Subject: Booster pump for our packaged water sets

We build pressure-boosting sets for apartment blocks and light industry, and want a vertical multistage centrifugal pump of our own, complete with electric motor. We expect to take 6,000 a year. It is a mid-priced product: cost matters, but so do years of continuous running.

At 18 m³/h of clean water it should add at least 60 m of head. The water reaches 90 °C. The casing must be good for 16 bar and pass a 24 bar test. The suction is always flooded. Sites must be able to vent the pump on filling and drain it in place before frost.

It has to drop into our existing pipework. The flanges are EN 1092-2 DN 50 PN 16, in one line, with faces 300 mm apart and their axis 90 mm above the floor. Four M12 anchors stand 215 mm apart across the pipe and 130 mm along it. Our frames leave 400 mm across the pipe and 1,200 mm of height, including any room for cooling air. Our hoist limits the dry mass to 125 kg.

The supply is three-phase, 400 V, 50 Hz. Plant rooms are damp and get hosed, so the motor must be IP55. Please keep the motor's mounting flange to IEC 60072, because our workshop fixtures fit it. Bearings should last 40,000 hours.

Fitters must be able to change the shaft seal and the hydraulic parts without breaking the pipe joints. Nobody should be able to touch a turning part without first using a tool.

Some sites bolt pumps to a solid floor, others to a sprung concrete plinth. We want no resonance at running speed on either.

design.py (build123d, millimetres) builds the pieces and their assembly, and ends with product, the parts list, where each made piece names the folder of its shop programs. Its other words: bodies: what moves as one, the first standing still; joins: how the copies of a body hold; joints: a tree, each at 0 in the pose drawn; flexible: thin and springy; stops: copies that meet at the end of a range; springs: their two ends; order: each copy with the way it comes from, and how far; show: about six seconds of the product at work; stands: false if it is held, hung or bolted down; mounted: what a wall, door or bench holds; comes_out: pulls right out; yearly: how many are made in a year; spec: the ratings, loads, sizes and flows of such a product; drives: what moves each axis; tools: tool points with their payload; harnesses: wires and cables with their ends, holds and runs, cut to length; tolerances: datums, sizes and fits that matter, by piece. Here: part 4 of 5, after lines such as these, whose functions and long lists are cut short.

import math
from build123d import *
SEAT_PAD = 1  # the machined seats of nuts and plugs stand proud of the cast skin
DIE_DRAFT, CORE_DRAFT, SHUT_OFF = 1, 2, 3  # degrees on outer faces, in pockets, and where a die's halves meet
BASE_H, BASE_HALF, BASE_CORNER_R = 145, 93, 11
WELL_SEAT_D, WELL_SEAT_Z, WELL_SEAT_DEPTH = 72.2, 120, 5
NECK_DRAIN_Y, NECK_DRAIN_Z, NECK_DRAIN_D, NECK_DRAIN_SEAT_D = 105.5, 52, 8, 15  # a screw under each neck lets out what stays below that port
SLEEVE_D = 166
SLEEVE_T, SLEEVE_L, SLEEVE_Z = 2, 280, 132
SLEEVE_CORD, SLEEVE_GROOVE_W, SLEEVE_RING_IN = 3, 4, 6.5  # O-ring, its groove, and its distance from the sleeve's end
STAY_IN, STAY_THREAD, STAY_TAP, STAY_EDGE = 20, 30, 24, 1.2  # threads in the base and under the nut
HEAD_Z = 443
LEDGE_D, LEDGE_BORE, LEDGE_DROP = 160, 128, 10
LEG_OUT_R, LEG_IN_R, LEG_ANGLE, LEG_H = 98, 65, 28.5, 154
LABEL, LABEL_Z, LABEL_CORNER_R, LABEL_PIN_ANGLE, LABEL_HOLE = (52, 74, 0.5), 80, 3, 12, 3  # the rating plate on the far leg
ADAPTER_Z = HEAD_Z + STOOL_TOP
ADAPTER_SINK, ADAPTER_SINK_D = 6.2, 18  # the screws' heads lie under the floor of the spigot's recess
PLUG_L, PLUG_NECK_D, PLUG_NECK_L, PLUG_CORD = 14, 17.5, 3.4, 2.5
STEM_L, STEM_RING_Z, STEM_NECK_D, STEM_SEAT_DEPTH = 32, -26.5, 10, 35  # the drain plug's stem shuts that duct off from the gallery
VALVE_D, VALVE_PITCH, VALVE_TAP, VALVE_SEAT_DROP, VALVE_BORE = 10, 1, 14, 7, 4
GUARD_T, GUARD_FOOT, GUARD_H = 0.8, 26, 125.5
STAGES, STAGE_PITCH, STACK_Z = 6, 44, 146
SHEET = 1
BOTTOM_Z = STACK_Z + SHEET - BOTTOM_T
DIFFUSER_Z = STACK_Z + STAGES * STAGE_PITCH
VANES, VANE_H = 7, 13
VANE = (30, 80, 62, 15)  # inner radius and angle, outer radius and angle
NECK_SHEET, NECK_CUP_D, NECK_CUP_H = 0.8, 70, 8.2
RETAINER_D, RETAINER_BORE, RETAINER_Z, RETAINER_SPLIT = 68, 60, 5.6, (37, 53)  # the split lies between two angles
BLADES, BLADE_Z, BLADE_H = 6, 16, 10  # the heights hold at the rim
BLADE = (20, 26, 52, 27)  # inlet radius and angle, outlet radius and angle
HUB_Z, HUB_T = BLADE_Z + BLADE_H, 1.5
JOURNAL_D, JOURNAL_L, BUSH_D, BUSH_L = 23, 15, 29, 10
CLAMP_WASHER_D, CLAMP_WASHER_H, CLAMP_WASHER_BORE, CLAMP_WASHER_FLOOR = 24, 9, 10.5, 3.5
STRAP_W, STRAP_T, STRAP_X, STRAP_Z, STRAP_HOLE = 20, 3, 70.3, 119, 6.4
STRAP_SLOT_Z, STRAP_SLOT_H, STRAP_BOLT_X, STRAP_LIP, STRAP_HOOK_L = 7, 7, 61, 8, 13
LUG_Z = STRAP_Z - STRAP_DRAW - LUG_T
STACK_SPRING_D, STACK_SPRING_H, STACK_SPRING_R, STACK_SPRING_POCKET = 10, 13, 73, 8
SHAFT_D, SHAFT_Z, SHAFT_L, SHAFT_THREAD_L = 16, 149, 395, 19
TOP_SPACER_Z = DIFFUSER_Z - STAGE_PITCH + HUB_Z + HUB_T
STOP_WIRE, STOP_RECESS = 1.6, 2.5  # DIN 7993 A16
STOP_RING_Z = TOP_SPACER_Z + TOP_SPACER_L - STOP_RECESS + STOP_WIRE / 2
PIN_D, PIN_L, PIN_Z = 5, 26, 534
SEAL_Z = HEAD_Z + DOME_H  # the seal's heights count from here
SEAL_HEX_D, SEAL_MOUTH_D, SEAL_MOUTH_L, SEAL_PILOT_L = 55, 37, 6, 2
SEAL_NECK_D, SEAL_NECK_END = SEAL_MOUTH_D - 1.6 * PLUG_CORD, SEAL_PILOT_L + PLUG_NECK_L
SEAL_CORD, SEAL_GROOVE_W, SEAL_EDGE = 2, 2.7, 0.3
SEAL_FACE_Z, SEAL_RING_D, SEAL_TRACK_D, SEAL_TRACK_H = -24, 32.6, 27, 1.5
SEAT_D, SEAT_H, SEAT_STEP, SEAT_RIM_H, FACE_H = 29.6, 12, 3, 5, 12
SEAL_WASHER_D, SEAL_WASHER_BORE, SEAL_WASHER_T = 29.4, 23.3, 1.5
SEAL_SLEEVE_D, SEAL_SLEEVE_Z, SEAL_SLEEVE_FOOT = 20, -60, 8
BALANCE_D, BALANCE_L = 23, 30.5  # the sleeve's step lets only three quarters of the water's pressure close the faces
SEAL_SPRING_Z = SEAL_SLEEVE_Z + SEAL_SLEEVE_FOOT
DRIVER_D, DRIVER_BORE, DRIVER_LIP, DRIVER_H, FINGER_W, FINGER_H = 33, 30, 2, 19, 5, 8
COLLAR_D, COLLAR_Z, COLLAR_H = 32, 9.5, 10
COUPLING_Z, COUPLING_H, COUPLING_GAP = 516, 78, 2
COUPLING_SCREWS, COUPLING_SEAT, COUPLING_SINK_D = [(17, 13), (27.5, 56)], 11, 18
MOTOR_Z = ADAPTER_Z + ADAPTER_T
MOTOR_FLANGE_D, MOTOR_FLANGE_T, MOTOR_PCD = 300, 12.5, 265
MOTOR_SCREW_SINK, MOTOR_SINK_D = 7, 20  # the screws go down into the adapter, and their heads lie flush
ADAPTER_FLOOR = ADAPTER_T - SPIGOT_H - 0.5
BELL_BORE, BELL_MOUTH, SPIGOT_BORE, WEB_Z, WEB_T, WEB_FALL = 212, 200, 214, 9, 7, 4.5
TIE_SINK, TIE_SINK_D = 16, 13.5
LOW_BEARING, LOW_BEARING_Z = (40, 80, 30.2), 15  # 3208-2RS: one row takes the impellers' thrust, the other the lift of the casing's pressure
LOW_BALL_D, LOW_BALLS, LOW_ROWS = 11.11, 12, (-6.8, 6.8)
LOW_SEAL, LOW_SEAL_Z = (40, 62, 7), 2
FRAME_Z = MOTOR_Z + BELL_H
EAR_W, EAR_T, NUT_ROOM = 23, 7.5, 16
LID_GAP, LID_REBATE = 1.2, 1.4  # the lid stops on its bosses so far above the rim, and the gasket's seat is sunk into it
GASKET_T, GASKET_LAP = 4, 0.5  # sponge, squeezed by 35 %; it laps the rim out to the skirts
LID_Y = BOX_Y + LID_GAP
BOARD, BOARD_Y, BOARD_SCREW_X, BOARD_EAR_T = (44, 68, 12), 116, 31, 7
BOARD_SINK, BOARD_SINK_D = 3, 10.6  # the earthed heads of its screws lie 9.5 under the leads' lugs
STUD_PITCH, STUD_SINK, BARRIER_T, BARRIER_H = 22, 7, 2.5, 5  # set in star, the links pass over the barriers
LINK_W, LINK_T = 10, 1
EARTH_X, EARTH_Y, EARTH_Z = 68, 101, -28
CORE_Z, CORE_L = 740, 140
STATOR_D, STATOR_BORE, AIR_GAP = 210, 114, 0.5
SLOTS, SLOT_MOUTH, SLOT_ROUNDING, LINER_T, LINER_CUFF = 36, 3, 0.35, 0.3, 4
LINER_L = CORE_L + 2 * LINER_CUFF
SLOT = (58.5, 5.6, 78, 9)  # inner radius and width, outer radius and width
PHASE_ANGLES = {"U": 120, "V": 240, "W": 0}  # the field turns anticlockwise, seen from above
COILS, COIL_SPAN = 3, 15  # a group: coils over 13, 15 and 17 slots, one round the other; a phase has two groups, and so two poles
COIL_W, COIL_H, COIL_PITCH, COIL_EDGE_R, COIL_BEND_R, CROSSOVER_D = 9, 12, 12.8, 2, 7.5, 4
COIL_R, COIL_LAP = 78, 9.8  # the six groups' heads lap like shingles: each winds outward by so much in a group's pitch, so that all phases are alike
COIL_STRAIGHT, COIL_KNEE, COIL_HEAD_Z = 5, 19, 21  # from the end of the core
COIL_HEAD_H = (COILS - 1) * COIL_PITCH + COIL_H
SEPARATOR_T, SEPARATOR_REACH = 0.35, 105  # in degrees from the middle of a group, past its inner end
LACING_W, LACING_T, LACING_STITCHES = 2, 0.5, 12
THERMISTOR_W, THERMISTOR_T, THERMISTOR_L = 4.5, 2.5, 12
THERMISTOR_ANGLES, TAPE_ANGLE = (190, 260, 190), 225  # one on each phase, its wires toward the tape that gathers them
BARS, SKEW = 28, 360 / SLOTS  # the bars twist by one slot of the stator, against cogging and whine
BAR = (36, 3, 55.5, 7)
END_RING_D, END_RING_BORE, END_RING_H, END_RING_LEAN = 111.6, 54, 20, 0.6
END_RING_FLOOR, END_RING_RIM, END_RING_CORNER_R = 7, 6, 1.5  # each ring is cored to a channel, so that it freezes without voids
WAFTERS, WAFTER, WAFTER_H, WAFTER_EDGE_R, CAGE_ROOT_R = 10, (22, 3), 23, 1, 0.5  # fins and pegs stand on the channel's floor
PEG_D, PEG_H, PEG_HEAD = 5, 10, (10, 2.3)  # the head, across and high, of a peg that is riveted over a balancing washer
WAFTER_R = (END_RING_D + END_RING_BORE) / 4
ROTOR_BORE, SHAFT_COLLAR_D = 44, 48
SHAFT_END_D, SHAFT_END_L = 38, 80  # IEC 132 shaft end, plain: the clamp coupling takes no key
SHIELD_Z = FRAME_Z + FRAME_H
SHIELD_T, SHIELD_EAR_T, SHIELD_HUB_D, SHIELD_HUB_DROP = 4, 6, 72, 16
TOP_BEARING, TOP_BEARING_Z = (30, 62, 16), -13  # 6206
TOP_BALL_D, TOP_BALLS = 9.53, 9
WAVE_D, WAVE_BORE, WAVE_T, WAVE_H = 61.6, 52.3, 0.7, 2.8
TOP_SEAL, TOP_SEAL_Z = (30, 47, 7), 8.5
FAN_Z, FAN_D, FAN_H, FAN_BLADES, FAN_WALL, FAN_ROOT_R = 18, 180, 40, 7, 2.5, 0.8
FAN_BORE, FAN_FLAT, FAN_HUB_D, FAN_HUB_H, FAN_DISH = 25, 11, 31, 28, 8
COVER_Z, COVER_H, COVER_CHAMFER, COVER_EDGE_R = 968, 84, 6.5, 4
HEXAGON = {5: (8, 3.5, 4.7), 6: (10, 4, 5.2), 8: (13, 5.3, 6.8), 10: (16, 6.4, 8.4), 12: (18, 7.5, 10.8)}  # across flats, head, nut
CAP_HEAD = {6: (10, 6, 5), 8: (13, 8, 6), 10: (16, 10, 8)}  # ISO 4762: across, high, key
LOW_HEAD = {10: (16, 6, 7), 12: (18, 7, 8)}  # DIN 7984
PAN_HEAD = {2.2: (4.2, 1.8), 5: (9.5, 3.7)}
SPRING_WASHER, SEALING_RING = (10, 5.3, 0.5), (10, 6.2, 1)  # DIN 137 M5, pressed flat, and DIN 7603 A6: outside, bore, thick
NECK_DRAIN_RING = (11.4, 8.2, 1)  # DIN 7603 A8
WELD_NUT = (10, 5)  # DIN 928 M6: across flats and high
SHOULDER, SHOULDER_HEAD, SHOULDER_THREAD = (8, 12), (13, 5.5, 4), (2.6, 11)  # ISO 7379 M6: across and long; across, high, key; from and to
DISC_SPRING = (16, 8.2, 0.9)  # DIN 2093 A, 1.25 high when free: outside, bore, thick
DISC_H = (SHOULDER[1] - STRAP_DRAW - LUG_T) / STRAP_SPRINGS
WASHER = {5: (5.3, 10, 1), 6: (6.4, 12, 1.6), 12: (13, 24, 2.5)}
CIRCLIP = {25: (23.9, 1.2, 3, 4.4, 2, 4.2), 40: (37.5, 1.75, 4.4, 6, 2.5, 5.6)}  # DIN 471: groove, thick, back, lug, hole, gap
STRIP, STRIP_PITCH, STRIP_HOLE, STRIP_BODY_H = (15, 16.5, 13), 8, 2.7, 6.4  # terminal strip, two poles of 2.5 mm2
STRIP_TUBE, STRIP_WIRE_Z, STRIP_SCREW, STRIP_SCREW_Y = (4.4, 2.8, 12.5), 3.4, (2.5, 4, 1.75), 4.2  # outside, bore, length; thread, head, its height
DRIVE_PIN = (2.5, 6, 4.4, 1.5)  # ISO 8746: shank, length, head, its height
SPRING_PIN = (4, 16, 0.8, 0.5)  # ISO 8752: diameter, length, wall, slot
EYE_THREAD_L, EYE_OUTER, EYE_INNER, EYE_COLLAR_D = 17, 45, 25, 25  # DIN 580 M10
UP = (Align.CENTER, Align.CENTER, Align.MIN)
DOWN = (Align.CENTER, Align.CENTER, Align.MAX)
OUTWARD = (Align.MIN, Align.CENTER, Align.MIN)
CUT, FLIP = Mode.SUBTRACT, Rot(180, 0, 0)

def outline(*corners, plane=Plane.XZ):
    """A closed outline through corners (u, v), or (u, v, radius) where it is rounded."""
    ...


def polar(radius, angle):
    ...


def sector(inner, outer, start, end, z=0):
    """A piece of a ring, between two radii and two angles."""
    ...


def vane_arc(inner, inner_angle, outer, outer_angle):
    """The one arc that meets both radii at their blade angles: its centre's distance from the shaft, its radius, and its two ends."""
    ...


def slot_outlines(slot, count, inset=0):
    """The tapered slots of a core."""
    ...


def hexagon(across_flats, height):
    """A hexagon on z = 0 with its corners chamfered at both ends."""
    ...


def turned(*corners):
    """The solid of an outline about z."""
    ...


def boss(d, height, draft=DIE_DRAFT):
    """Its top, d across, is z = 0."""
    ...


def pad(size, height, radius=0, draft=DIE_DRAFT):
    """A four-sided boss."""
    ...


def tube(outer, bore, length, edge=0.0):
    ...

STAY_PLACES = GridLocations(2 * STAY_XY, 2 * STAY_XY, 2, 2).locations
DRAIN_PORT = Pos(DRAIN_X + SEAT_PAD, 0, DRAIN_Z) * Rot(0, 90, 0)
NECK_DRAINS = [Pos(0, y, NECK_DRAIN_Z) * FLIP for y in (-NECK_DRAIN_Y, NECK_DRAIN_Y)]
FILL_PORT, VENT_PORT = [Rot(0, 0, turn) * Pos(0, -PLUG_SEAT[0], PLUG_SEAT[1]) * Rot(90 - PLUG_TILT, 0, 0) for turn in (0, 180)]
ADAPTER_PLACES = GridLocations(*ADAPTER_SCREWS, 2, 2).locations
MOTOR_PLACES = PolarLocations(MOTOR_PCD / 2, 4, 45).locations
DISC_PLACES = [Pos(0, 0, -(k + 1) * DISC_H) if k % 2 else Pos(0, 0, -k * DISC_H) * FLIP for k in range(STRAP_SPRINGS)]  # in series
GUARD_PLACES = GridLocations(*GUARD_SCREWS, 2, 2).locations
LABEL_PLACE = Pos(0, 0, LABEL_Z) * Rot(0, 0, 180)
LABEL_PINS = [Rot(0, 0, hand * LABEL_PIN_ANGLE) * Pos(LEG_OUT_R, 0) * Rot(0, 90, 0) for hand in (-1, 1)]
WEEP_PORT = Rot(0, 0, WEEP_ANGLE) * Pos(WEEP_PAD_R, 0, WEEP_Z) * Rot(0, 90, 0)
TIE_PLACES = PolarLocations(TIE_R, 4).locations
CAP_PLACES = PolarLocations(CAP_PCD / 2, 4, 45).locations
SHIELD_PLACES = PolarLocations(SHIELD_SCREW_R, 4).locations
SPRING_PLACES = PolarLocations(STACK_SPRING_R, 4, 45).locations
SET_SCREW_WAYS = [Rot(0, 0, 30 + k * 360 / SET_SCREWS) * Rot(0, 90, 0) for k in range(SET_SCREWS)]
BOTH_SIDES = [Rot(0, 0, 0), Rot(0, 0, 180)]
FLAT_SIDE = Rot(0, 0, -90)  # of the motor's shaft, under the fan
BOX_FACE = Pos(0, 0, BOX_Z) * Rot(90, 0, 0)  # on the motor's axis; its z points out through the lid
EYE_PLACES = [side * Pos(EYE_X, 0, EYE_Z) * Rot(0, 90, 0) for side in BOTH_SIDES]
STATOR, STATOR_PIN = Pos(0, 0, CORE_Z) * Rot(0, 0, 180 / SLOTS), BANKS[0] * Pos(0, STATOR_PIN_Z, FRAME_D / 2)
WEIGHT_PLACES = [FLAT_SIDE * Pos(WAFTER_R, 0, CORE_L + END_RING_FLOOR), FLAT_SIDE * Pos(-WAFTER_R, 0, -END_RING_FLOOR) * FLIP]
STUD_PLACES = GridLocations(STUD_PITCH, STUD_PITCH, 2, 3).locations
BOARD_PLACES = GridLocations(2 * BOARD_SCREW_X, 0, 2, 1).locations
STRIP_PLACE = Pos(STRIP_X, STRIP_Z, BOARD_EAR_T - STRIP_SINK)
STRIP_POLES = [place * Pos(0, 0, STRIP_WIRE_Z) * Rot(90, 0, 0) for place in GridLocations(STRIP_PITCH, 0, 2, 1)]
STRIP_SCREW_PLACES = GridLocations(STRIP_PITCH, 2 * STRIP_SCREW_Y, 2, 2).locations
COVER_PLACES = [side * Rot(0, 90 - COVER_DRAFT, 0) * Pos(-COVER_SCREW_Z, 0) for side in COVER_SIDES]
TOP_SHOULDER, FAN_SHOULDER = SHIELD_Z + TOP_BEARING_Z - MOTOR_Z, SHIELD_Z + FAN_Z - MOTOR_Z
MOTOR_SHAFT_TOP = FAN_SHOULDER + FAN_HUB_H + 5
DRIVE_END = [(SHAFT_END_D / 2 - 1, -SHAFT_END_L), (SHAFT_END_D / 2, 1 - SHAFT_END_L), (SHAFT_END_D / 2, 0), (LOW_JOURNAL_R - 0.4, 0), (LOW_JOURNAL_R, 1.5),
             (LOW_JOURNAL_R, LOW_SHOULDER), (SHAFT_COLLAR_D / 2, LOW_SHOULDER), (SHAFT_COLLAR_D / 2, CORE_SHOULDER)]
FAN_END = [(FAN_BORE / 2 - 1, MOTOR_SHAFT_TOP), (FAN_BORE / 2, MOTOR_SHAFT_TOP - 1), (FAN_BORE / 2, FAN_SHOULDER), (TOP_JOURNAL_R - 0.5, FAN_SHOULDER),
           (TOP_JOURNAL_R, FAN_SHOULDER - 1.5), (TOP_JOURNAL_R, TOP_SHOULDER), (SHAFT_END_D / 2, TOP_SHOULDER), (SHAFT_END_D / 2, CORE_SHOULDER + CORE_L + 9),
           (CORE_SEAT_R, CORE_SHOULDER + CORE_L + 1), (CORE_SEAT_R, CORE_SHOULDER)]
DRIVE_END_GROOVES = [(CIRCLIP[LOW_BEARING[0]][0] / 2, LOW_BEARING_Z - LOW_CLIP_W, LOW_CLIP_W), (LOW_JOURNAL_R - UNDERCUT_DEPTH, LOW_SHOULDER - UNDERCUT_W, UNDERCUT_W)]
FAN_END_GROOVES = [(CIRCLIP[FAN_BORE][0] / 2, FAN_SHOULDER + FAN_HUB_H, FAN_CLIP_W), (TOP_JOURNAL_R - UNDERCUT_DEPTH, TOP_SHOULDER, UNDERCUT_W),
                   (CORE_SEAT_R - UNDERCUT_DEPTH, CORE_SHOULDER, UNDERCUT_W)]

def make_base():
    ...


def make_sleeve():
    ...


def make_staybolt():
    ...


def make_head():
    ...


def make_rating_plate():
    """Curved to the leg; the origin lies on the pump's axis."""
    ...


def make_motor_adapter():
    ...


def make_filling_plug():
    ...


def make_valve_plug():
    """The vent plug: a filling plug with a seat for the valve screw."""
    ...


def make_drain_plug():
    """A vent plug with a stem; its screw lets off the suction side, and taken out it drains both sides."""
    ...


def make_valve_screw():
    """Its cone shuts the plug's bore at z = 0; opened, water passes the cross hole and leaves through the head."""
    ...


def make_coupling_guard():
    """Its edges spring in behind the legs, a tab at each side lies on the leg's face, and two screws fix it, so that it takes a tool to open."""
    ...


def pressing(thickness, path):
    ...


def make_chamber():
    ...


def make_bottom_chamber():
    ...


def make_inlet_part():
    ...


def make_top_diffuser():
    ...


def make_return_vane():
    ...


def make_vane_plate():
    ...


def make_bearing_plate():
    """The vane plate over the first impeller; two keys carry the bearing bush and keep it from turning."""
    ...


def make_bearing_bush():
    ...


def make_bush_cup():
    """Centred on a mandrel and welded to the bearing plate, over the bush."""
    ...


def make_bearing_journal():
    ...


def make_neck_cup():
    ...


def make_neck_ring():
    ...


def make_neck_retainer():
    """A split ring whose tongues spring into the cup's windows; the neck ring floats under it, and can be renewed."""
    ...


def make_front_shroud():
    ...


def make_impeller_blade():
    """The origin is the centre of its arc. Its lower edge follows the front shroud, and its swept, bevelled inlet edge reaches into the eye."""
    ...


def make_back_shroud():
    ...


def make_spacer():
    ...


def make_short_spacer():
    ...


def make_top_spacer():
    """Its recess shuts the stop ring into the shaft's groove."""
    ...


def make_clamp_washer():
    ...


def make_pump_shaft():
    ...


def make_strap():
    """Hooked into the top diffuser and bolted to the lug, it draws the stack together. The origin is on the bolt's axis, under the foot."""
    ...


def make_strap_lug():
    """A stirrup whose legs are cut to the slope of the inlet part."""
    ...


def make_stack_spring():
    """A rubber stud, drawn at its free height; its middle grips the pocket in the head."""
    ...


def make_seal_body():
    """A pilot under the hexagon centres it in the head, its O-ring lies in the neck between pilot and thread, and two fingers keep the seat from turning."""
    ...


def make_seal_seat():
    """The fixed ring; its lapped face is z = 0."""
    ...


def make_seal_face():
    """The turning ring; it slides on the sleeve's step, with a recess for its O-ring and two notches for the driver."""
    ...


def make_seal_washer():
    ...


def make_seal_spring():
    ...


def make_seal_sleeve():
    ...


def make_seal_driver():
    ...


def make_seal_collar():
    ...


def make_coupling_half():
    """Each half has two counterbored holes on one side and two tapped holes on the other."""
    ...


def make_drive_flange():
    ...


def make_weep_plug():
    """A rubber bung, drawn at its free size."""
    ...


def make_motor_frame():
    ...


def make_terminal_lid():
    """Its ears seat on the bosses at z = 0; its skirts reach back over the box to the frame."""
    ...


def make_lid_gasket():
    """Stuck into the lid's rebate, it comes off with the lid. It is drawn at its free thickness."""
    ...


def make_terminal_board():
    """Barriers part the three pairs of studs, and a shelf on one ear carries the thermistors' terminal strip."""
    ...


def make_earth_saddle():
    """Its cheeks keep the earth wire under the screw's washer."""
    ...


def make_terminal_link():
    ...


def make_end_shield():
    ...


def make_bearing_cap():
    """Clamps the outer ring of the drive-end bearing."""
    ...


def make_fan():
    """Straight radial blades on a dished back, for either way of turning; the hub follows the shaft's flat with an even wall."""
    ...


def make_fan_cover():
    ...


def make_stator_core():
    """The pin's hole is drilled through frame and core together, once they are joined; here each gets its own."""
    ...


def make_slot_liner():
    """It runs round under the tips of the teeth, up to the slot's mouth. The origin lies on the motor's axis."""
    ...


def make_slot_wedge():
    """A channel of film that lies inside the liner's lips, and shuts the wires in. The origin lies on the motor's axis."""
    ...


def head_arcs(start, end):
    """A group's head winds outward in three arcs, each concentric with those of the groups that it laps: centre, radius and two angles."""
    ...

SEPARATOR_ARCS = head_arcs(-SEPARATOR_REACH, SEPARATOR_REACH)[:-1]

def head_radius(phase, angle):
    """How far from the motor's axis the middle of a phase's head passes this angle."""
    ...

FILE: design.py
def half_coil(k):
    """Coil k of a group above z = 0: its head, and at each end a bend, a leg and a knee that lead down into the slot."""
    step, middle, top = k - (COILS - 1) / 2, COIL_SPAN * 180 / SLOTS, CORE_L / 2 + COIL_HEAD_Z + COIL_H / 2 + k * COIL_PITCH
    radii = {hand: COIL_R + hand * COIL_LAP for hand in (-1, 1)}
    ends = [hand * middle + math.degrees((hand * (step * COIL_PITCH - COIL_BEND_R) - COIL_LAP) / (radius - COIL_W / 2)) for hand, radius in radii.items()]
    arcs = head_arcs(*ends)
    with BuildSketch(Plane.XZ) as section:
        RectangleRounded(COIL_W, COIL_H, COIL_EDGE_R)
    with BuildPart() as coil:
        for centre, radius, start, end in arcs:
            revolve(centre * Rot(0, 0, start) * Pos(radius, 0, top) * section.sketch, Axis.Z.located(centre), end - start)
        for hand, end, (centre, radius, *_) in zip(radii, ends, arcs[::2]):
            bend = [centre * Rot(0, 0, end + hand * math.degrees(ahead / radius)) * Pos(radius, 0, top - COIL_BEND_R + up) * Rot(-hand * angle, 0, 0) * section.sketch.face()
                    for angle in range(0, 91, 15) for up, ahead in [polar(COIL_BEND_R, angle)]]
            slot, leg = Rot(0, 0, hand * (middle + step * 360 / SLOTS)), top - COIL_BEND_R - CORE_L / 2 - COIL_KNEE
            room = slot * slot_outlines(SLOT, 1, LINER_T).face()
            loft(bend)
            extrude(bend[-1], leg, dir=(0, 0, -1))
            loft([Pos(0, 0, CORE_L / 2 + COIL_STRAIGHT) * room, Pos(0, 0, -leg) * bend[-1]], ruled=True)
            extrude(room, CORE_L / 2 + COIL_STRAIGHT, dir=(0, 0, 1))
            with Locations(Pos(0, 0, -LINER_L / 2) * slot):
                add(make_slot_wedge(), mode=CUT)
    return coil.part


def make_winding():
    """One phase: six coils of 29 turns, two 1.12 strands in hand, wound without a break. The origin is the middle of the core."""
    in_slot = (SLOT[0] + SLOT[2]) / 2
    with BuildPart() as winding:
        add([half_coil(k) for k in range(COILS)])
        mirror(about=Plane.XY)
        with Locations((COIL_R, 0, CORE_L / 2 + COIL_HEAD_Z + COIL_HEAD_H / 2)):  # the wire crosses from coil to coil
            Cylinder(CROSSOVER_D / 2, COIL_HEAD_H - COIL_H)
        add(winding.part.rotate(Axis.Z, 180))
        with Locations(Pos(0, in_slot, CORE_L / 2 + COIL_STRAIGHT + 0.75 * CROSSOVER_D) * Rot(0, 90, 0)):  # and from one group to the other
            Cylinder(CROSSOVER_D / 2, 2 * math.pi * in_slot / SLOTS)
    return winding.part


def make_phase_separator():
    """A strip of film round the outside of a group's head, wherever the next group laps it. The origin lies on the motor's axis."""
    with BuildPart() as separator:
        for centre, radius, start, end in SEPARATOR_ARCS:
            inner = radius + COIL_W / 2
            extrude(centre * sector(inner, inner + SEPARATOR_T, start, end), COIL_HEAD_H, dir=(0, 0, 1))
    return separator.part


def lacing_stitch(angle):
    """A loop round the heads that passes between two coils, over a tooth."""
    radii, reach = [head_radius(phase, angle) for phase in PHASE_ANGLES], COIL_W / 2 + LACING_T
    inner, outer, foot = min(radii) - reach, max(radii) + reach, LINER_CUFF - COIL_HEAD_Z
    corners = [(SLOT[0], foot), (SLOT[2], foot), (outer, COIL_KNEE - COIL_HEAD_Z - COIL_EDGE_R), (outer, COIL_HEAD_H), (inner, COIL_HEAD_H), (inner, 0)]
    bundle = outline(*[(*corner, COIL_EDGE_R) for corner in corners], plane=Plane.XY)
    with BuildPart() as stitch:
        with BuildSketch(Plane.XZ.rotated((0, 0, angle))):
            add(bundle)
            offset(amount=LACING_T)
            add(bundle, mode=CUT)
        extrude(amount=LACING_W / 2, both=True)
    return stitch.part


def make_lacing():
    """Flat twine that is stitched round the heads, and runs along their crown from stitch to stitch."""
    run_d = 2 * (COIL_R - COIL_LAP + LACING_W)
    with BuildPart() as lacing:
        add([lacing_stitch(k * 360 / LACING_STITCHES) for k in range(LACING_STITCHES)])
        with Locations((0, 0, COIL_HEAD_H)):
            add(tube(run_d + LACING_W, run_d - LACING_W, LACING_T))
    return lacing.part

def rotor_bar():
    with BuildPart() as bar:
        for share in (0, 0.25, 0.5, 0.75, 1):
            with BuildSketch(Pos(0, 0, share * CORE_L) * Rot(0, 0, share * SKEW)):
                add(slot_outlines(BAR, 1))
        loft(ruled=True)
    return bar.part


def make_rotor_core(stock=0):
    with BuildPart() as core:
        add(tube(STATOR_BORE - 2 * (AIR_GAP - stock), ROTOR_BORE - 2 * stock, CORE_L))
        with PolarLocations(0, BARS):
            add(rotor_bar(), mode=CUT)
    return core.part


def cage_casting():
    """Bars, end rings, stirring fins and pegs for the balancing washers, cast in the core in one shot."""
    bore, rim = [[(edge, 0), (edge + way * END_RING_LEAN, -END_RING_H), (edge + way * (END_RING_LEAN + END_RING_RIM), -END_RING_H),
                  (edge + way * (2 * END_RING_LEAN + END_RING_RIM), -END_RING_FLOOR, END_RING_CORNER_R)] for edge, way in ((END_RING_BORE / 2, 1), (END_RING_D / 2, -1))]
    with BuildPart() as cage:
        revolve(outline(*bore, *rim[::-1]), Axis.Z)
        with Locations(Pos(0, 0, -END_RING_FLOOR - WAFTER_H) * FLIP), PolarLocations(WAFTER_R, WAFTERS):
            add(pad(WAFTER, WAFTER_H + 1, WAFTER_EDGE_R, CORE_DRAFT))
        fillet(cage.edges(Select.NEW), CAGE_ROOT_R)
        with Locations(Pos(0, 0, -END_RING_FLOOR - PEG_H) * FLIP), PolarLocations(WAFTER_R, WAFTERS, 180 / WAFTERS):
            add(boss(PEG_D, PEG_H + 1))
        fillet(cage.edges(Select.NEW), CAGE_ROOT_R)
        mirror(about=Plane.XY.offset(CORE_L / 2))
        with PolarLocations(0, BARS):
            add(rotor_bar())
    return cage.part


def make_rotor_cage():
    """Each peg that carries a washer is upset until it fills the washer's bore, and spreads to a head."""
    (bore, across, thick), (head, high) = WASHER[6], PEG_HEAD
    with BuildPart() as cage:
        add(cage_casting())
        with Locations(WEIGHT_PLACES):
            Cylinder(across / 2, PEG_H, align=UP, mode=CUT)
            add(turned((0, 0), (bore / 2, 0), (bore / 2, thick), (head / 2, thick), (head / 2, thick + high, 0.8 * high), (0, thick + high)))
    return cage.part


def make_motor_shaft():
    """The origin is the shoulder of the shaft end, level with the flange's seat."""
    with BuildPart() as shaft:
        revolve(outline((0, -SHAFT_END_L), *DRIVE_END, *FAN_END[::-1], (0, MOTOR_SHAFT_TOP)), Axis.Z)
        for floor, z, width in (*DRIVE_END_GROOVES, *FAN_END_GROOVES):
            with Locations((0, 0, z)):
                add(tube(SHAFT_COLLAR_D, 2 * floor, width), mode=CUT)
        with Locations(FLAT_SIDE * Pos(FAN_FLAT, 0, FAN_SHOULDER)):
            Box(FAN_BORE, FAN_BORE, 2 * FAN_HUB_H, align=OUTWARD, mode=CUT)
    return shaft.part


# ================================================================ bought parts
def shank(d, length):
    with BuildPart() as rod:
        Cylinder(d / 2, length, align=DOWN)
        chamfer(rod.edges().sort_by(Axis.Z)[0], 0.6)
    return rod.part


def make_cap_screw(d, length, heads=CAP_HEAD):
    across, high, key = heads[d]
    with BuildPart() as screw:
        Cylinder(across / 2, high, align=UP)
        chamfer(screw.edges().sort_by(Axis.Z)[-1], 0.09 * d)
        with BuildSketch(Plane.XY.offset(high)):
            RegularPolygon(key / 2, 6, major_radius=False)
        extrude(amount=-0.55 * high, mode=CUT)
        add(shank(d, length))
    return screw.part


def make_hex_bolt(d, length):
    with BuildPart() as bolt:
        add(hexagon(*HEXAGON[d][:2]))
        add(shank(d, length))
    return bolt.part


def make_pan_screw(length, d=5):
    """ISO 7045, and ISO 7049 for tapping."""
    across, high = PAN_HEAD[d]
    with BuildPart() as screw:
        revolve(outline((0, 0), (across / 2, 0), (across / 2, high, 0.4 * d), (0, high)), Axis.Z)
        with Locations((0, 0, high)), PolarLocations(0, 2, angular_range=180):
            Box(d, 0.2 * d, 0.4 * d, align=DOWN, mode=CUT)
        add(shank(d, length))
    return screw.part


def make_drive_pin():
    d, length, across, high = DRIVE_PIN
    with BuildPart() as pin:
        revolve(outline((0, 0), (across / 2, 0), (across / 2, high, 0.9 * high), (0, high)), Axis.Z)
        add(shank(d, length))
        with PolarLocations(d / 2, 3):
            Box(d / 5, d / 5, length, rotation=(0, 0, 45), align=DOWN, mode=CUT)
    return pin.part


def make_thermistor():
    """A pill in its flat, shrunk cap; both wires leave at +z."""
    with BuildPart() as bead:
        with BuildSketch():
            SlotOverall(THERMISTOR_W, THERMISTOR_T)
        extrude(amount=THERMISTOR_L / 2, both=True)
        fillet(bead.edges().group_by(Axis.Z)[0], 0.4 * THERMISTOR_T)
    return bead.part


def make_strip_housing():
    with BuildPart() as housing:
        Box(STRIP_PITCH, 2 * STRIP_HOLE, 2.5, align=UP)
        with GridLocations(STRIP_PITCH, 0, 2, 1):
            Box(STRIP[0] - STRIP_PITCH, STRIP[1], STRIP_BODY_H, align=UP)
        with Locations(STRIP_SCREW_PLACES):
            Cylinder(STRIP_SCREW[1] / 2 + 1, STRIP[2], align=UP)
            with Locations((0, 0, STRIP_WIRE_Z)):
                Cylinder(STRIP_SCREW[1] / 2 + 0.3, STRIP[2], align=UP, mode=CUT)
        Hole(STRIP_HOLE / 2)
        with Locations(STRIP_POLES):
            Hole(STRIP_TUBE[0] / 2)
    return housing.part


def make_strip_clamp():
    """One pole of the strip: a brass tube with two slotted screws, drawn open."""
    (_, bore, length), (d, across, high) = STRIP_TUBE, STRIP_SCREW
    with BuildPart() as clamp:
        with Locations((0, 0, STRIP[2])), GridLocations(0, 2 * STRIP_SCREW_Y, 1, 2):
            Cylinder(d / 2, STRIP[2] - STRIP_WIRE_Z - bore / 2 - 0.1, align=DOWN)
            Cylinder(across / 2, high, align=DOWN)
            Box(2 * across, 0.8, high, mode=CUT)
        with Locations(Pos(0, length / 2, STRIP_WIRE_Z) * Rot(90, 0, 0)):
            add(tube(*STRIP_TUBE))
    return clamp.part


def make_set_screw():
    """ISO 4026 M5 x 8."""
    with BuildPart() as screw:
        add(shank(5, 8))
        with BuildSketch():
            RegularPolygon(2.5 / 2, 6, major_radius=False)
        extrude(amount=-3, mode=CUT)
    return screw.part


def make_nut(d, locking=False):
    across, _, high = HEXAGON[d]
    with BuildPart() as nut:
        add(hexagon(across, high))
        if locking:
            with Locations((0, 0, high)):
                Cone(0.75 * d, 0.64 * d, 0.3 * d, align=UP)
        Hole(d / 2)
    return nut.part


def make_weld_nut():
    with BuildPart() as nut:
        Box(WELD_NUT[0], WELD_NUT[0], WELD_NUT[1], align=UP)
        chamfer(nut.edges().filter_by(Axis.Z), 1)
        Hole(6 / 2)
    return nut.part


def make_washer(d):
    bore, outer, thick = WASHER[d]
    return tube(outer, bore, thick)


def make_spring_washer():
    return tube(*SPRING_WASHER)


def make_disc_spring():
    """As it is pressed; its rim stands on z = 0."""
    outer, inner, thick, land = DISC_SPRING[0] / 2, DISC_SPRING[1] / 2, DISC_SPRING[2], 0.4
    return turned((outer - land, 0), (outer, 0), (outer, thick), (inner + land, DISC_H), (inner, DISC_H), (inner, DISC_H - thick))


def make_shoulder_screw():
    """The origin is the end of the shoulder."""
    with BuildPart() as screw:
        with Locations((0, 0, SHOULDER[1])):
            add(make_cap_screw(6, SHOULDER[1] + SHOULDER_THREAD[1], {6: SHOULDER_HEAD}))
        Cylinder(SHOULDER[0] / 2, SHOULDER[1], align=UP)
    return screw.part


def make_sealing_ring(size=SEALING_RING):
    return tube(*size)


def make_spring_pin():
    d, length, wall, slot = SPRING_PIN
    with BuildPart() as pin:
        Cylinder(d / 2, length, align=DOWN)
        chamfer(pin.edges().filter_by(GeomType.CIRCLE), wall / 2)
        Hole(d / 2 - wall)
        Box(d, slot, length, align=(Align.MIN, Align.CENTER, Align.MAX), mode=CUT)
    return pin.part


def make_shaft_pin():
    with BuildPart() as pin:
        Cylinder(PIN_D / 2, PIN_L, align=UP)
        chamfer(pin.edges().filter_by(GeomType.CIRCLE), 0.5)
    return pin.part


def make_o_ring(bore, cord):
    with BuildPart() as ring:
        Torus((bore + cord) / 2, cord / 2)
    return ring.part


def make_stop_ring():
    with BuildPart() as ring:
        with BuildSketch(Plane.XZ):
            with Locations((SHAFT_D / 2, 0)):
                Circle(STOP_WIRE / 2)
        revolve(axis=Axis.Z, revolution_arc=338)
    return ring.part


def make_circlip(size):
    groove, thick, back, lug, hole, gap = CIRCLIP[size]
    inner, across = groove / 2, gap / 2 + hole
    with BuildPart() as ring:
        with BuildSketch():
            with Locations((0, 0.2 * back)):
                Circle(inner + 0.8 * back)
            with Locations((-across, -0.6 * inner), (across, -0.6 * inner)):
                Rectangle(2 * hole, inner + lug, align=(Align.CENTER, Align.MAX))
            Circle(inner + lug, mode=Mode.INTERSECT)
            Circle(inner, mode=CUT)
            Rectangle(gap, inner + 2 * lug, align=(Align.CENTER, Align.MAX), mode=CUT)
            down = math.sqrt((inner + lug - hole) ** 2 - across**2)
            with Locations((-across, -down), (across, -down)):
                Circle(hole / 2, mode=CUT)
        extrude(amount=thick)
    return ring.part


def make_eye_bolt():
    wire = (EYE_OUTER - EYE_INNER) / 2
    with BuildPart() as bolt:
        revolve(outline((0, 0), (EYE_COLLAR_D / 2, 0), (EYE_COLLAR_D / 2, 3.6), (2.8, 8), (0, 8)), Axis.Z)
        with Locations(Pos(0, 0, EYE_OUTER / 2) * Rot(90, 0, 0)):
            Torus((EYE_OUTER - wire) / 2, wire / 2)
        add(shank(10, EYE_THREAD_L))
    return bolt.part


def make_outer_ring(size, ball_d, rows=(0,)):
    """With the two discs that keep the grease in; rows count from the middle of its width."""
    bore, outer, width = size
    mean = (bore + outer) / 4
    with BuildPart() as ring:
        add(tube(outer, 2 * mean + 0.6 * ball_d, width))
        chamfer(ring.edges().filter_by(GeomType.CIRCLE).group_by(SortBy.RADIUS)[-1], 1)
        with Locations([(0, 0, width / 2 + row) for row in rows]):
            Torus(mean, 0.503 * ball_d, mode=CUT)
        lip, rim = mean - 0.3 * ball_d + 0.5, mean + 0.4 * ball_d
        shield = add(pressing(0.3, [(lip, 2), (lip, 0.7, 0.3), (rim, 0.7)]))
        mirror(shield, Plane.XY.offset(width / 2))
    return ring.part


def make_inner_ring(size, ball_d, balls, rows=(0,)):
    """With the cage and balls of each row."""
    bore, outer, width = size
    mean = (bore + outer) / 4
    with BuildPart() as ring:
        add(tube(2 * mean - 0.6 * ball_d, bore, width))
        chamfer(ring.edges().filter_by(GeomType.CIRCLE).group_by(SortBy.RADIUS)[0], 1)
        with BuildSketch(Plane.XZ):
            with Locations([(mean, width / 2 + row) for row in rows]):
                Rectangle(0.24 * ball_d, 1.2 * ball_d)
        revolve(axis=Axis.Z)
        with Locations([(0, 0, width / 2 + row) for row in rows]), PolarLocations(mean, balls):
            Sphere(ball_d / 2)
    return ring.part


def make_wave_washer():
    wave = (WAVE_H - WAVE_T) / 2
    rims = [Edge.make_spline([(*polar(d / 2, a), wave + polar(wave, 3 * a)[0]) for a in range(0, 360, 10)], periodic=True) for d in (WAVE_BORE, WAVE_D)]
    with BuildPart() as washer:
        extrude(Face.make_surface_from_curves(*rims), amount=WAVE_T, dir=(0, 0, 1))
    return washer.part


def make_lip_seal(shaft, outer, width):
    """DIN 3760 type A; the closed side lies on z = 0."""
    r, room = shaft / 2, (outer - shaft) / 2
    case = [(0.93, 0), (1, 0.1), (1, 0.9), (0.93, 1), (0.76, 1), (0.72, 0.95), (0.72, 0.28)]
    lip = [(0.3, 0.28), (0.25, 0.42), (0.3, 0.56), (0.3, 0.76), (0.36, 0.8), (0.36, 0.88), (0.3, 0.95), (0.23, 0.95), (0, 0.72), (0.205, 0.28), (0.22, 0)]
    with BuildPart() as seal:
        revolve(outline(*[(r + a * room, b * width) for a, b in case], *[(r + a * width, b * width) for a, b in lip]), Axis.Z)
    return seal.part


# ================================================================ the pump
STAGE_ZS = [STACK_Z + k * STAGE_PITCH for k in range(STAGES)]
VANE_ZS = [z + STAGE_PITCH - VANE_H for z in STAGE_ZS]
IMPELLER_TOPS = [z + HUB_Z + HUB_T for z in STAGE_ZS]
FILL, VENT = Pos(0, 0, HEAD_Z) * FILL_PORT, Pos(0, 0, HEAD_Z) * VENT_PORT
VALVE_SEATS = [port * Pos(0, 0, -VALVE_SEAT_DROP) for port in (VENT, DRAIN_PORT)]
COUPLING_SEATS = [side * Pos(x, -COUPLING_SEAT, COUPLING_Z + z) * Rot(90, 0, 0) for side in BOTH_SIDES for x, z in COUPLING_SCREWS]
BOX = Pos(0, 0, FRAME_Z) * BOX_FACE
BOARD_TOP, BOARD_SEAT_Y = BOARD_Y + BOARD[2], BOARD_Y + BOARD_EAR_T - BOARD_SINK
# The lower nut only fixes the stud. Lug and link lie on it, under the spring washer and the upper nut; the lug's thickness is left out
LINK_Y = BOARD_TOP + WASHER[5][2] + HEXAGON[5][2]
TOP_NUT_Y = LINK_Y + LINK_T + WASHER[5][2] + SPRING_WASHER[2]
FACE_Z = SEAL_Z + SEAL_FACE_Z
WEEP, EARTH, STRIP_FOOT = Pos(0, 0, MOTOR_Z) * WEEP_PORT, BOX * Pos(EARTH_X, EARTH_Z, EARTH_Y), BOX * Pos(0, 0, BOARD_Y) * STRIP_PLACE
STATOR_MIDDLE = Pos(0, 0, CORE_Z + CORE_L / 2)
UPPER_HEAD, LOWER_HEAD = Pos(0, 0, CORE_Z + CORE_L + COIL_HEAD_Z), Pos(0, 0, CORE_Z - COIL_HEAD_Z - COIL_HEAD_H)
THERMISTORS = [UPPER_HEAD * Rot(0, 0, angle) * Pos(head_radius(phase, angle), 0, COIL_HEAD_H + THERMISTOR_T / 2) * Rot(math.copysign(90, angle - TAPE_ANGLE), 0, 0)
               for phase, angle in zip(PHASE_ANGLES, THERMISTOR_ANGLES)]

if __name__ == "__main__":
    staybolt, stay_washer, stay_nut = make_staybolt(), make_washer(12), make_nut(12)
    sleeve_ring, plug_ring = make_o_ring(SLEEVE_D, SLEEVE_CORD), make_o_ring(PLUG_NECK_D, PLUG_CORD)
    valve_screw, guard, sealing_ring = make_valve_screw(), make_coupling_guard(), make_sealing_ring()
    neck_drain_ring, neck_drain_screw = make_sealing_ring(NECK_DRAIN_RING), make_cap_screw(NECK_DRAIN_D, 12)
    chamber, vane, vane_plate = make_chamber(), make_return_vane(), make_vane_plate()
    neck_cup, neck_ring, neck_retainer = make_neck_cup(), make_neck_ring(), make_neck_retainer()
    front_shroud, blade, back_shroud, spacer = make_front_shroud(), make_impeller_blade(), make_back_shroud(), make_spacer()
    strap, strap_lug, strap_nut, strap_bolt, strap_spring = make_strap(), make_strap_lug(), make_weld_nut(), make_shoulder_screw(), make_disc_spring()
    stack_spring, set_screw, coupling_half = make_stack_spring(), make_set_screw(), make_coupling_half()
    coupling_screw, tie_screw, tie_nut = make_cap_screw(10, 30), make_cap_screw(8, 100), make_nut(8)
    adapter_screw, motor_screw, guard_screw = make_cap_screw(10, 25, LOW_HEAD), make_cap_screw(12, 25, LOW_HEAD), make_hex_bolt(5, 10)
    cap_screw, shield_screw, eye_bolt, liner, wedge = make_cap_screw(6, 50), make_cap_screw(6, 20), make_eye_bolt(), make_slot_liner(), make_slot_wedge()
    lid_screw, pan_screw, short_screw, link = make_pan_screw(25), make_pan_screw(16), make_pan_screw(12), make_terminal_link()
    stud, stud_nut, stud_washer, spring_washer = make_hex_bolt(5, 20), make_nut(5), make_washer(5), make_spring_washer()
    winding, separator, lacing, thermistor = make_winding(), make_phase_separator(), make_lacing(), make_thermistor()
    strip_clamp, drive_pin, weight = make_strip_clamp(), make_drive_pin(), make_washer(6)

    assembly = Compound(children=[
        Pos(0, 0, 0) * make_base(),  # Base-1
        Pos(0, 0, SLEEVE_Z) * make_sleeve(),  # Sleeve-1
        *[Pos(0, 0, SLEEVE_Z + z) * sleeve_ring for z in (SLEEVE_RING_IN, SLEEVE_L - SLEEVE_RING_IN)],  # Sleeve O-ring
        *[Pos(0, 0, BASE_H - STAY_IN) * place * staybolt for place in STAY_PLACES],  # Staybolt
        Pos(0, 0, HEAD_Z) * make_head(),  # Pump head-1
        Pos(0, 0, HEAD_Z) * LABEL_PLACE * make_rating_plate(),  # Rating plate-1
        *[Pos(0, 0, HEAD_Z) * LABEL_PLACE * place * Pos(0, 0, LABEL[2]) * drive_pin for place in LABEL_PINS],  # Drive pin
        *[Pos(0, 0, HEAD_Z + SEAT_PAD) * place * stay_washer for place in STAY_PLACES],  # Staybolt washer
        *[Pos(0, 0, HEAD_Z + SEAT_PAD + WASHER[12][2]) * place * Rot(0, 0, -10) * stay_nut for place in STAY_PLACES],  # Staybolt nut
        FILL * make_filling_plug(),  # Filling plug-1
        VENT * make_valve_plug(),  # Vent plug-1
        DRAIN_PORT * make_drain_plug(),  # Drain plug-1
        DRAIN_PORT * Pos(0, 0, STEM_RING_Z) * make_o_ring(STEM_NECK_D, PLUG_CORD),  # Stem O-ring-1
        *[port * Pos(0, 0, -PLUG_NECK_L / 2) * plug_ring for port in (FILL, VENT, DRAIN_PORT)],  # Plug O-ring
        VALVE_SEATS[0] * valve_screw,  # Vent screw-1
        VALVE_SEATS[1] * valve_screw,  # Drain screw-1
        *[place * neck_drain_ring for place in NECK_DRAINS],  # Neck drain ring
        *[place * Pos(0, 0, NECK_DRAIN_RING[2]) * neck_drain_screw for place in NECK_DRAINS],  # Neck drain screw
        *[Pos(0, 0, HEAD_Z + GUARD_FOOT) * side * guard for side in BOTH_SIDES],  # Coupling guard
        *[Pos(0, 0, HEAD_Z + LEG_H - GUARD_T) * place * FLIP * guard_screw for place in GUARD_PLACES],  # Guard screw
        Pos(0, 0, ADAPTER_Z) * make_motor_adapter(),  # Motor adapter-1
        *[Pos(0, 0, ADAPTER_Z + ADAPTER_FLOOR - ADAPTER_SINK) * place * adapter_screw for place in ADAPTER_PLACES],  # Adapter screw
        *[Pos(0, 0, MOTOR_Z + MOTOR_FLANGE_T - MOTOR_SCREW_SINK) * place * motor_screw for place in MOTOR_PLACES],  # Motor screw

        Pos(0, 0, WELL_SEAT_Z) * make_inlet_part(),  # Inlet part-1
        Pos(0, 0, BOTTOM_Z) * make_bottom_chamber(),  # Bottom chamber-1
        *[Pos(0, 0, z) * chamber for z in STAGE_ZS[1:]],  # Chamber
        Pos(0, 0, DIFFUSER_Z) * make_top_diffuser(),  # Top diffuser-1
        *[Pos(0, 0, z) * place * vane for z in VANE_ZS for place in PolarLocations(vane_arc(*VANE)[0], VANES)],  # Return vane
        Pos(0, 0, VANE_ZS[0] - SHEET) * make_bearing_plate(),  # Bearing plate-1
        Pos(0, 0, VANE_ZS[0] - SHEET) * make_bearing_bush(),  # Bearing bush-1
        Pos(0, 0, VANE_ZS[0]) * make_bush_cup(),  # Bush cup-1
        *[Pos(0, 0, z - SHEET) * vane_plate for z in VANE_ZS[1:]],  # Vane plate
        *[Pos(0, 0, z + SHEET) * neck_cup for z in STAGE_ZS],  # Neck cup
        *[Pos(0, 0, z + SHEET + NECK_SHEET) * neck_ring for z in STAGE_ZS],  # Neck ring
        *[Pos(0, 0, z + SHEET + RETAINER_Z) * neck_retainer for z in STAGE_ZS],  # Neck retainer
        *[side * Pos(STRAP_BOLT_X, 0, LUG_Z) * strap_lug for side in BOTH_SIDES],  # Strap lug
        *[side * Pos(STRAP_BOLT_X, 0, STRAP_Z) * strap for side in BOTH_SIDES],  # Strap
        *[side * Pos(STRAP_BOLT_X, 0, STRAP_Z + STRAP_T) * strap_nut for side in BOTH_SIDES],  # Strap nut
        *[side * Pos(STRAP_BOLT_X, 0, LUG_Z) * place * strap_spring for place in DISC_PLACES for side in BOTH_SIDES],  # Strap spring
        *[side * Pos(STRAP_BOLT_X, 0, STRAP_Z) * FLIP * strap_bolt for side in BOTH_SIDES],  # Strap bolt
        *[Pos(0, 0, HEAD_Z - LEDGE_DROP + STACK_SPRING_POCKET - STACK_SPRING_H) * place * stack_spring for place in SPRING_PLACES],  # Stack spring

        Pos(0, 0, SHAFT_Z) * make_pump_shaft(),  # Pump shaft-1
        *[Pos(0, 0, z + BLADE_Z) * front_shroud for z in STAGE_ZS],  # Impeller front shroud
        *[Pos(0, 0, z + BLADE_Z) * place * blade for z in STAGE_ZS for place in PolarLocations(vane_arc(*BLADE)[0], BLADES)],  # Impeller blade
        *[Pos(0, 0, z + HUB_Z) * back_shroud for z in STAGE_ZS],  # Impeller back shroud
        Pos(0, 0, IMPELLER_TOPS[0]) * make_bearing_journal(),  # Bearing journal-1
        Pos(0, 0, IMPELLER_TOPS[0] + JOURNAL_L) * make_short_spacer(),  # Short spacer-1
        *[Pos(0, 0, z) * spacer for z in IMPELLER_TOPS[1:-1]],  # Spacer
        Pos(0, 0, TOP_SPACER_Z) * make_top_spacer(),  # Top spacer-1
        Pos(0, 0, STOP_RING_Z) * make_stop_ring(),  # Stop ring-1
        Pos(0, 0, STACK_Z + HUB_Z - CLAMP_WASHER_H) * make_clamp_washer(),  # Clamp washer-1
        Pos(0, 0, STACK_Z + HUB_Z - CLAMP_WASHER_H) * FLIP * make_nut(10, locking=True),  # Shaft nut-1

        Pos(0, 0, SEAL_Z) * make_seal_body(),  # Seal body-1
        Pos(0, 0, SEAL_Z - SEAL_PILOT_L - PLUG_NECK_L / 2) * make_o_ring(SEAL_NECK_D, PLUG_CORD),  # Seal body O-ring-1
        Pos(0, 0, FACE_Z) * make_seal_seat(),  # Seal seat-1
        Pos(0, 0, FACE_Z + SEAT_H - SEAT_STEP / 2) * make_o_ring(SEAL_TRACK_D, SEAL_CORD),  # Seat O-ring-1
        Pos(0, 0, FACE_Z - FACE_H) * make_seal_face(),  # Seal face-1
        Pos(0, 0, FACE_Z - FACE_H + SEAL_GROOVE_W / 2) * make_o_ring(BALANCE_D, SEAL_CORD),  # Face O-ring-1
        Pos(0, 0, FACE_Z - FACE_H - SEAL_WASHER_T) * make_seal_washer(),  # Seal washer-1
        Pos(0, 0, SEAL_Z + SEAL_SPRING_Z) * make_seal_spring(),  # Seal spring-1
        Pos(0, 0, SEAL_Z + SEAL_SLEEVE_Z + DRIVER_LIP) * make_seal_driver(),  # Seal driver-1
        Pos(0, 0, SEAL_Z + SEAL_SLEEVE_Z) * make_seal_sleeve(),  # Seal sleeve-1
        Pos(0, 0, SEAL_Z + SEAL_SLEEVE_Z + SEAL_SLEEVE_FOOT / 2) * make_o_ring(SHAFT_D, SEAL_CORD),  # Shaft O-ring-1
        Pos(0, 0, SEAL_Z + COLLAR_Z) * make_seal_collar(),  # Seal collar-1
        *[Pos(0, 0, SEAL_Z + COLLAR_Z + COLLAR_H / 2) * way * Pos(0, 0, COLLAR_D / 2) * set_screw for way in SET_SCREW_WAYS],  # Set screw
        Pos(0, PIN_L / 2, PIN_Z) * Rot(90, 0, 0) * make_shaft_pin(),  # Shaft pin-1
        *[Pos(0, 0, COUPLING_Z) * side * coupling_half for side in BOTH_SIDES],  # Coupling half
        *[seat * coupling_screw for seat in COUPLING_SEATS],  # Coupling screw

        Pos(0, 0, MOTOR_Z) * make_drive_flange(),  # Drive flange-1
        WEEP * make_weep_plug(),  # Condensate plug-1
        Pos(0, 0, MOTOR_Z + LOW_SEAL_Z) * make_lip_seal(*LOW_SEAL),  # Lower lip seal-1
        Pos(0, 0, MOTOR_Z + LOW_BEARING_Z) * make_outer_ring(LOW_BEARING, LOW_BALL_D, LOW_ROWS),  # Lower bearing outer ring-1
        Pos(0, 0, MOTOR_Z + LOW_BEARING_Z) * make_inner_ring(LOW_BEARING, LOW_BALL_D, LOW_BALLS, LOW_ROWS),  # Lower bearing inner ring-1
        Pos(0, 0, MOTOR_Z + LOW_BEARING_Z) * FLIP * make_circlip(LOW_BEARING[0]),  # Bearing circlip-1
        Pos(0, 0, MOTOR_Z + LOW_BEARING_Z + LOW_BEARING[2]) * make_bearing_cap(),  # Bearing cap-1

        *[Pos(0, 0, MOTOR_Z + WEB_Z) * place * FLIP * sealing_ring for place in CAP_PLACES],  # Sealing ring
        *[Pos(0, 0, MOTOR_Z + WEB_Z - SEALING_RING[2]) * place * FLIP * cap_screw for place in CAP_PLACES],  # Bearing cap screw
        Pos(0, 0, MOTOR_Z) * make_motor_shaft(),  # Motor shaft-1
        Pos(0, 0, CORE_Z) * make_rotor_core(),  # Rotor core-1
        Pos(0, 0, CORE_Z) * make_rotor_cage(),  # Rotor cage-1
        *[Pos(0, 0, CORE_Z) * place * weight for place in WEIGHT_PLACES],  # Balancing washer
        STATOR * make_stator_core(),  # Stator core-1
        *[STATOR * Pos(0, 0, -LINER_CUFF) * place * liner for place in PolarLocations(0, SLOTS)],  # Slot liner
        *[STATOR * Pos(0, 0, -LINER_CUFF) * place * wedge for place in PolarLocations(0, SLOTS)],  # Slot wedge
        STATOR_MIDDLE * Rot(0, 0, PHASE_ANGLES["U"]) * winding,  # Winding U-1
        STATOR_MIDDLE * Rot(0, 0, PHASE_ANGLES["V"]) * winding,  # Winding V-1
        STATOR_MIDDLE * Rot(0, 0, PHASE_ANGLES["W"]) * winding,  # Winding W-1
        *[head * Rot(0, 0, angle) * side * separator for head in (UPPER_HEAD, LOWER_HEAD) for angle in PHASE_ANGLES.values() for side in BOTH_SIDES],  # Phase separator
        *[head * lacing for head in (UPPER_HEAD, LOWER_HEAD * Pos(0, 0, COIL_HEAD_H) * FLIP)],  # Lacing
        *[place * thermistor for place in THERMISTORS],  # Thermistor
        Pos(0, 0, FRAME_Z) * make_motor_frame(),  # Motor frame-1
        Pos(0, 0, FRAME_Z) * STATOR_PIN * make_spring_pin(),  # Stator pin-1
        *[Pos(0, 0, MOTOR_Z + TIE_SINK) * place * FLIP * tie_screw for place in TIE_PLACES],  # Tie screw
        *[Pos(0, 0, FRAME_Z + EAR_T) * place * tie_nut for place in TIE_PLACES],  # Tie nut
        *[Pos(0, 0, FRAME_Z) * place * eye_bolt for place in EYE_PLACES],  # Eye bolt
        Pos(0, 0, SHIELD_Z) * make_end_shield(),  # End shield-1
        *[Pos(0, 0, SHIELD_Z + SHIELD_EAR_T) * place * shield_screw for place in SHIELD_PLACES],  # Shield screw
        Pos(0, 0, SHIELD_Z + TOP_BEARING_Z) * make_outer_ring(TOP_BEARING, TOP_BALL_D),  # Upper bearing outer ring-1
        Pos(0, 0, SHIELD_Z + TOP_BEARING_Z) * make_inner_ring(TOP_BEARING, TOP_BALL_D, TOP_BALLS),  # Upper bearing inner ring-1
        Pos(0, 0, SHIELD_Z + TOP_BEARING_Z + TOP_BEARING[2]) * make_wave_washer(),  # Wave washer-1
        Pos(0, 0, SHIELD_Z + TOP_SEAL_Z + TOP_SEAL[2]) * FLIP * make_lip_seal(*TOP_SEAL),  # Upper lip seal-1
        Pos(0, 0, SHIELD_Z + FAN_Z) * FLAT_SIDE * make_fan(),  # Fan-1
        Pos(0, 0, SHIELD_Z + FAN_Z + FAN_HUB_H) * Rot(0, 0, 180) * make_circlip(FAN_BORE),  # Fan circlip-1
        Pos(0, 0, COVER_Z) * make_fan_cover(),  # Fan cover-1
        *[Pos(0, 0, COVER_Z) * place * spring_washer for place in COVER_PLACES],  # Cover washer
        *[Pos(0, 0, COVER_Z) * place * Pos(0, 0, SPRING_WASHER[2]) * pan_screw for place in COVER_PLACES],  # Cover screw

        BOX * Pos(0, 0, BOARD_Y) * make_terminal_board(),  # Terminal board-1
        *[BOX * Pos(0, 0, BOARD_SEAT_Y) * place * spring_washer for place in BOARD_PLACES],  # Board washer
        *[BOX * Pos(0, 0, BOARD_SEAT_Y + SPRING_WASHER[2]) * place * short_screw for place in BOARD_PLACES],  # Board screw
        *[BOX * Pos(0, 0, BOARD_Y + STUD_SINK) * place * FLIP * stud for place in STUD_PLACES],  # Terminal stud
        *[BOX * Pos(0, 0, y) * place * stud_washer for y in (BOARD_TOP, LINK_Y + LINK_T) for place in STUD_PLACES],  # Terminal washer
        *[BOX * Pos(0, 0, TOP_NUT_Y) * place * FLIP * spring_washer for place in STUD_PLACES],  # Terminal spring washer
        *[BOX * Pos(0, 0, y) * place * stud_nut for y in (BOARD_TOP + WASHER[5][2], TOP_NUT_Y) for place in STUD_PLACES],  # Terminal nut
        *[BOX * Pos(0, k * STUD_PITCH, LINK_Y) * link for k in (-1, 0, 1)],  # Terminal link
        STRIP_FOOT * make_strip_housing(),  # Terminal strip-1
        *[STRIP_FOOT * place * strip_clamp for place in GridLocations(STRIP_PITCH, 0, 2, 1)],  # Strip pole
        STRIP_FOOT * Pos(0, 0, STRIP_BODY_H) * make_pan_screw(13, 2.2),  # Strip screw-1
        EARTH * make_earth_saddle(),  # Earth saddle-1
        EARTH * Pos(0, 0, LINK_T) * stud_washer,  # Earth washer-1
        EARTH * Pos(0, 0, LINK_T + WASHER[5][2]) * spring_washer,  # Earth spring washer-1
        EARTH * Pos(0, 0, LINK_T + WASHER[5][2] + SPRING_WASHER[2]) * short_screw,  # Earth screw-1
        BOX * Pos(0, 0, LID_Y + LID_REBATE - GASKET_T) * make_lid_gasket(),  # Lid gasket-1
        BOX * Pos(0, 0, LID_Y) * make_terminal_lid(),  # Terminal box lid-1
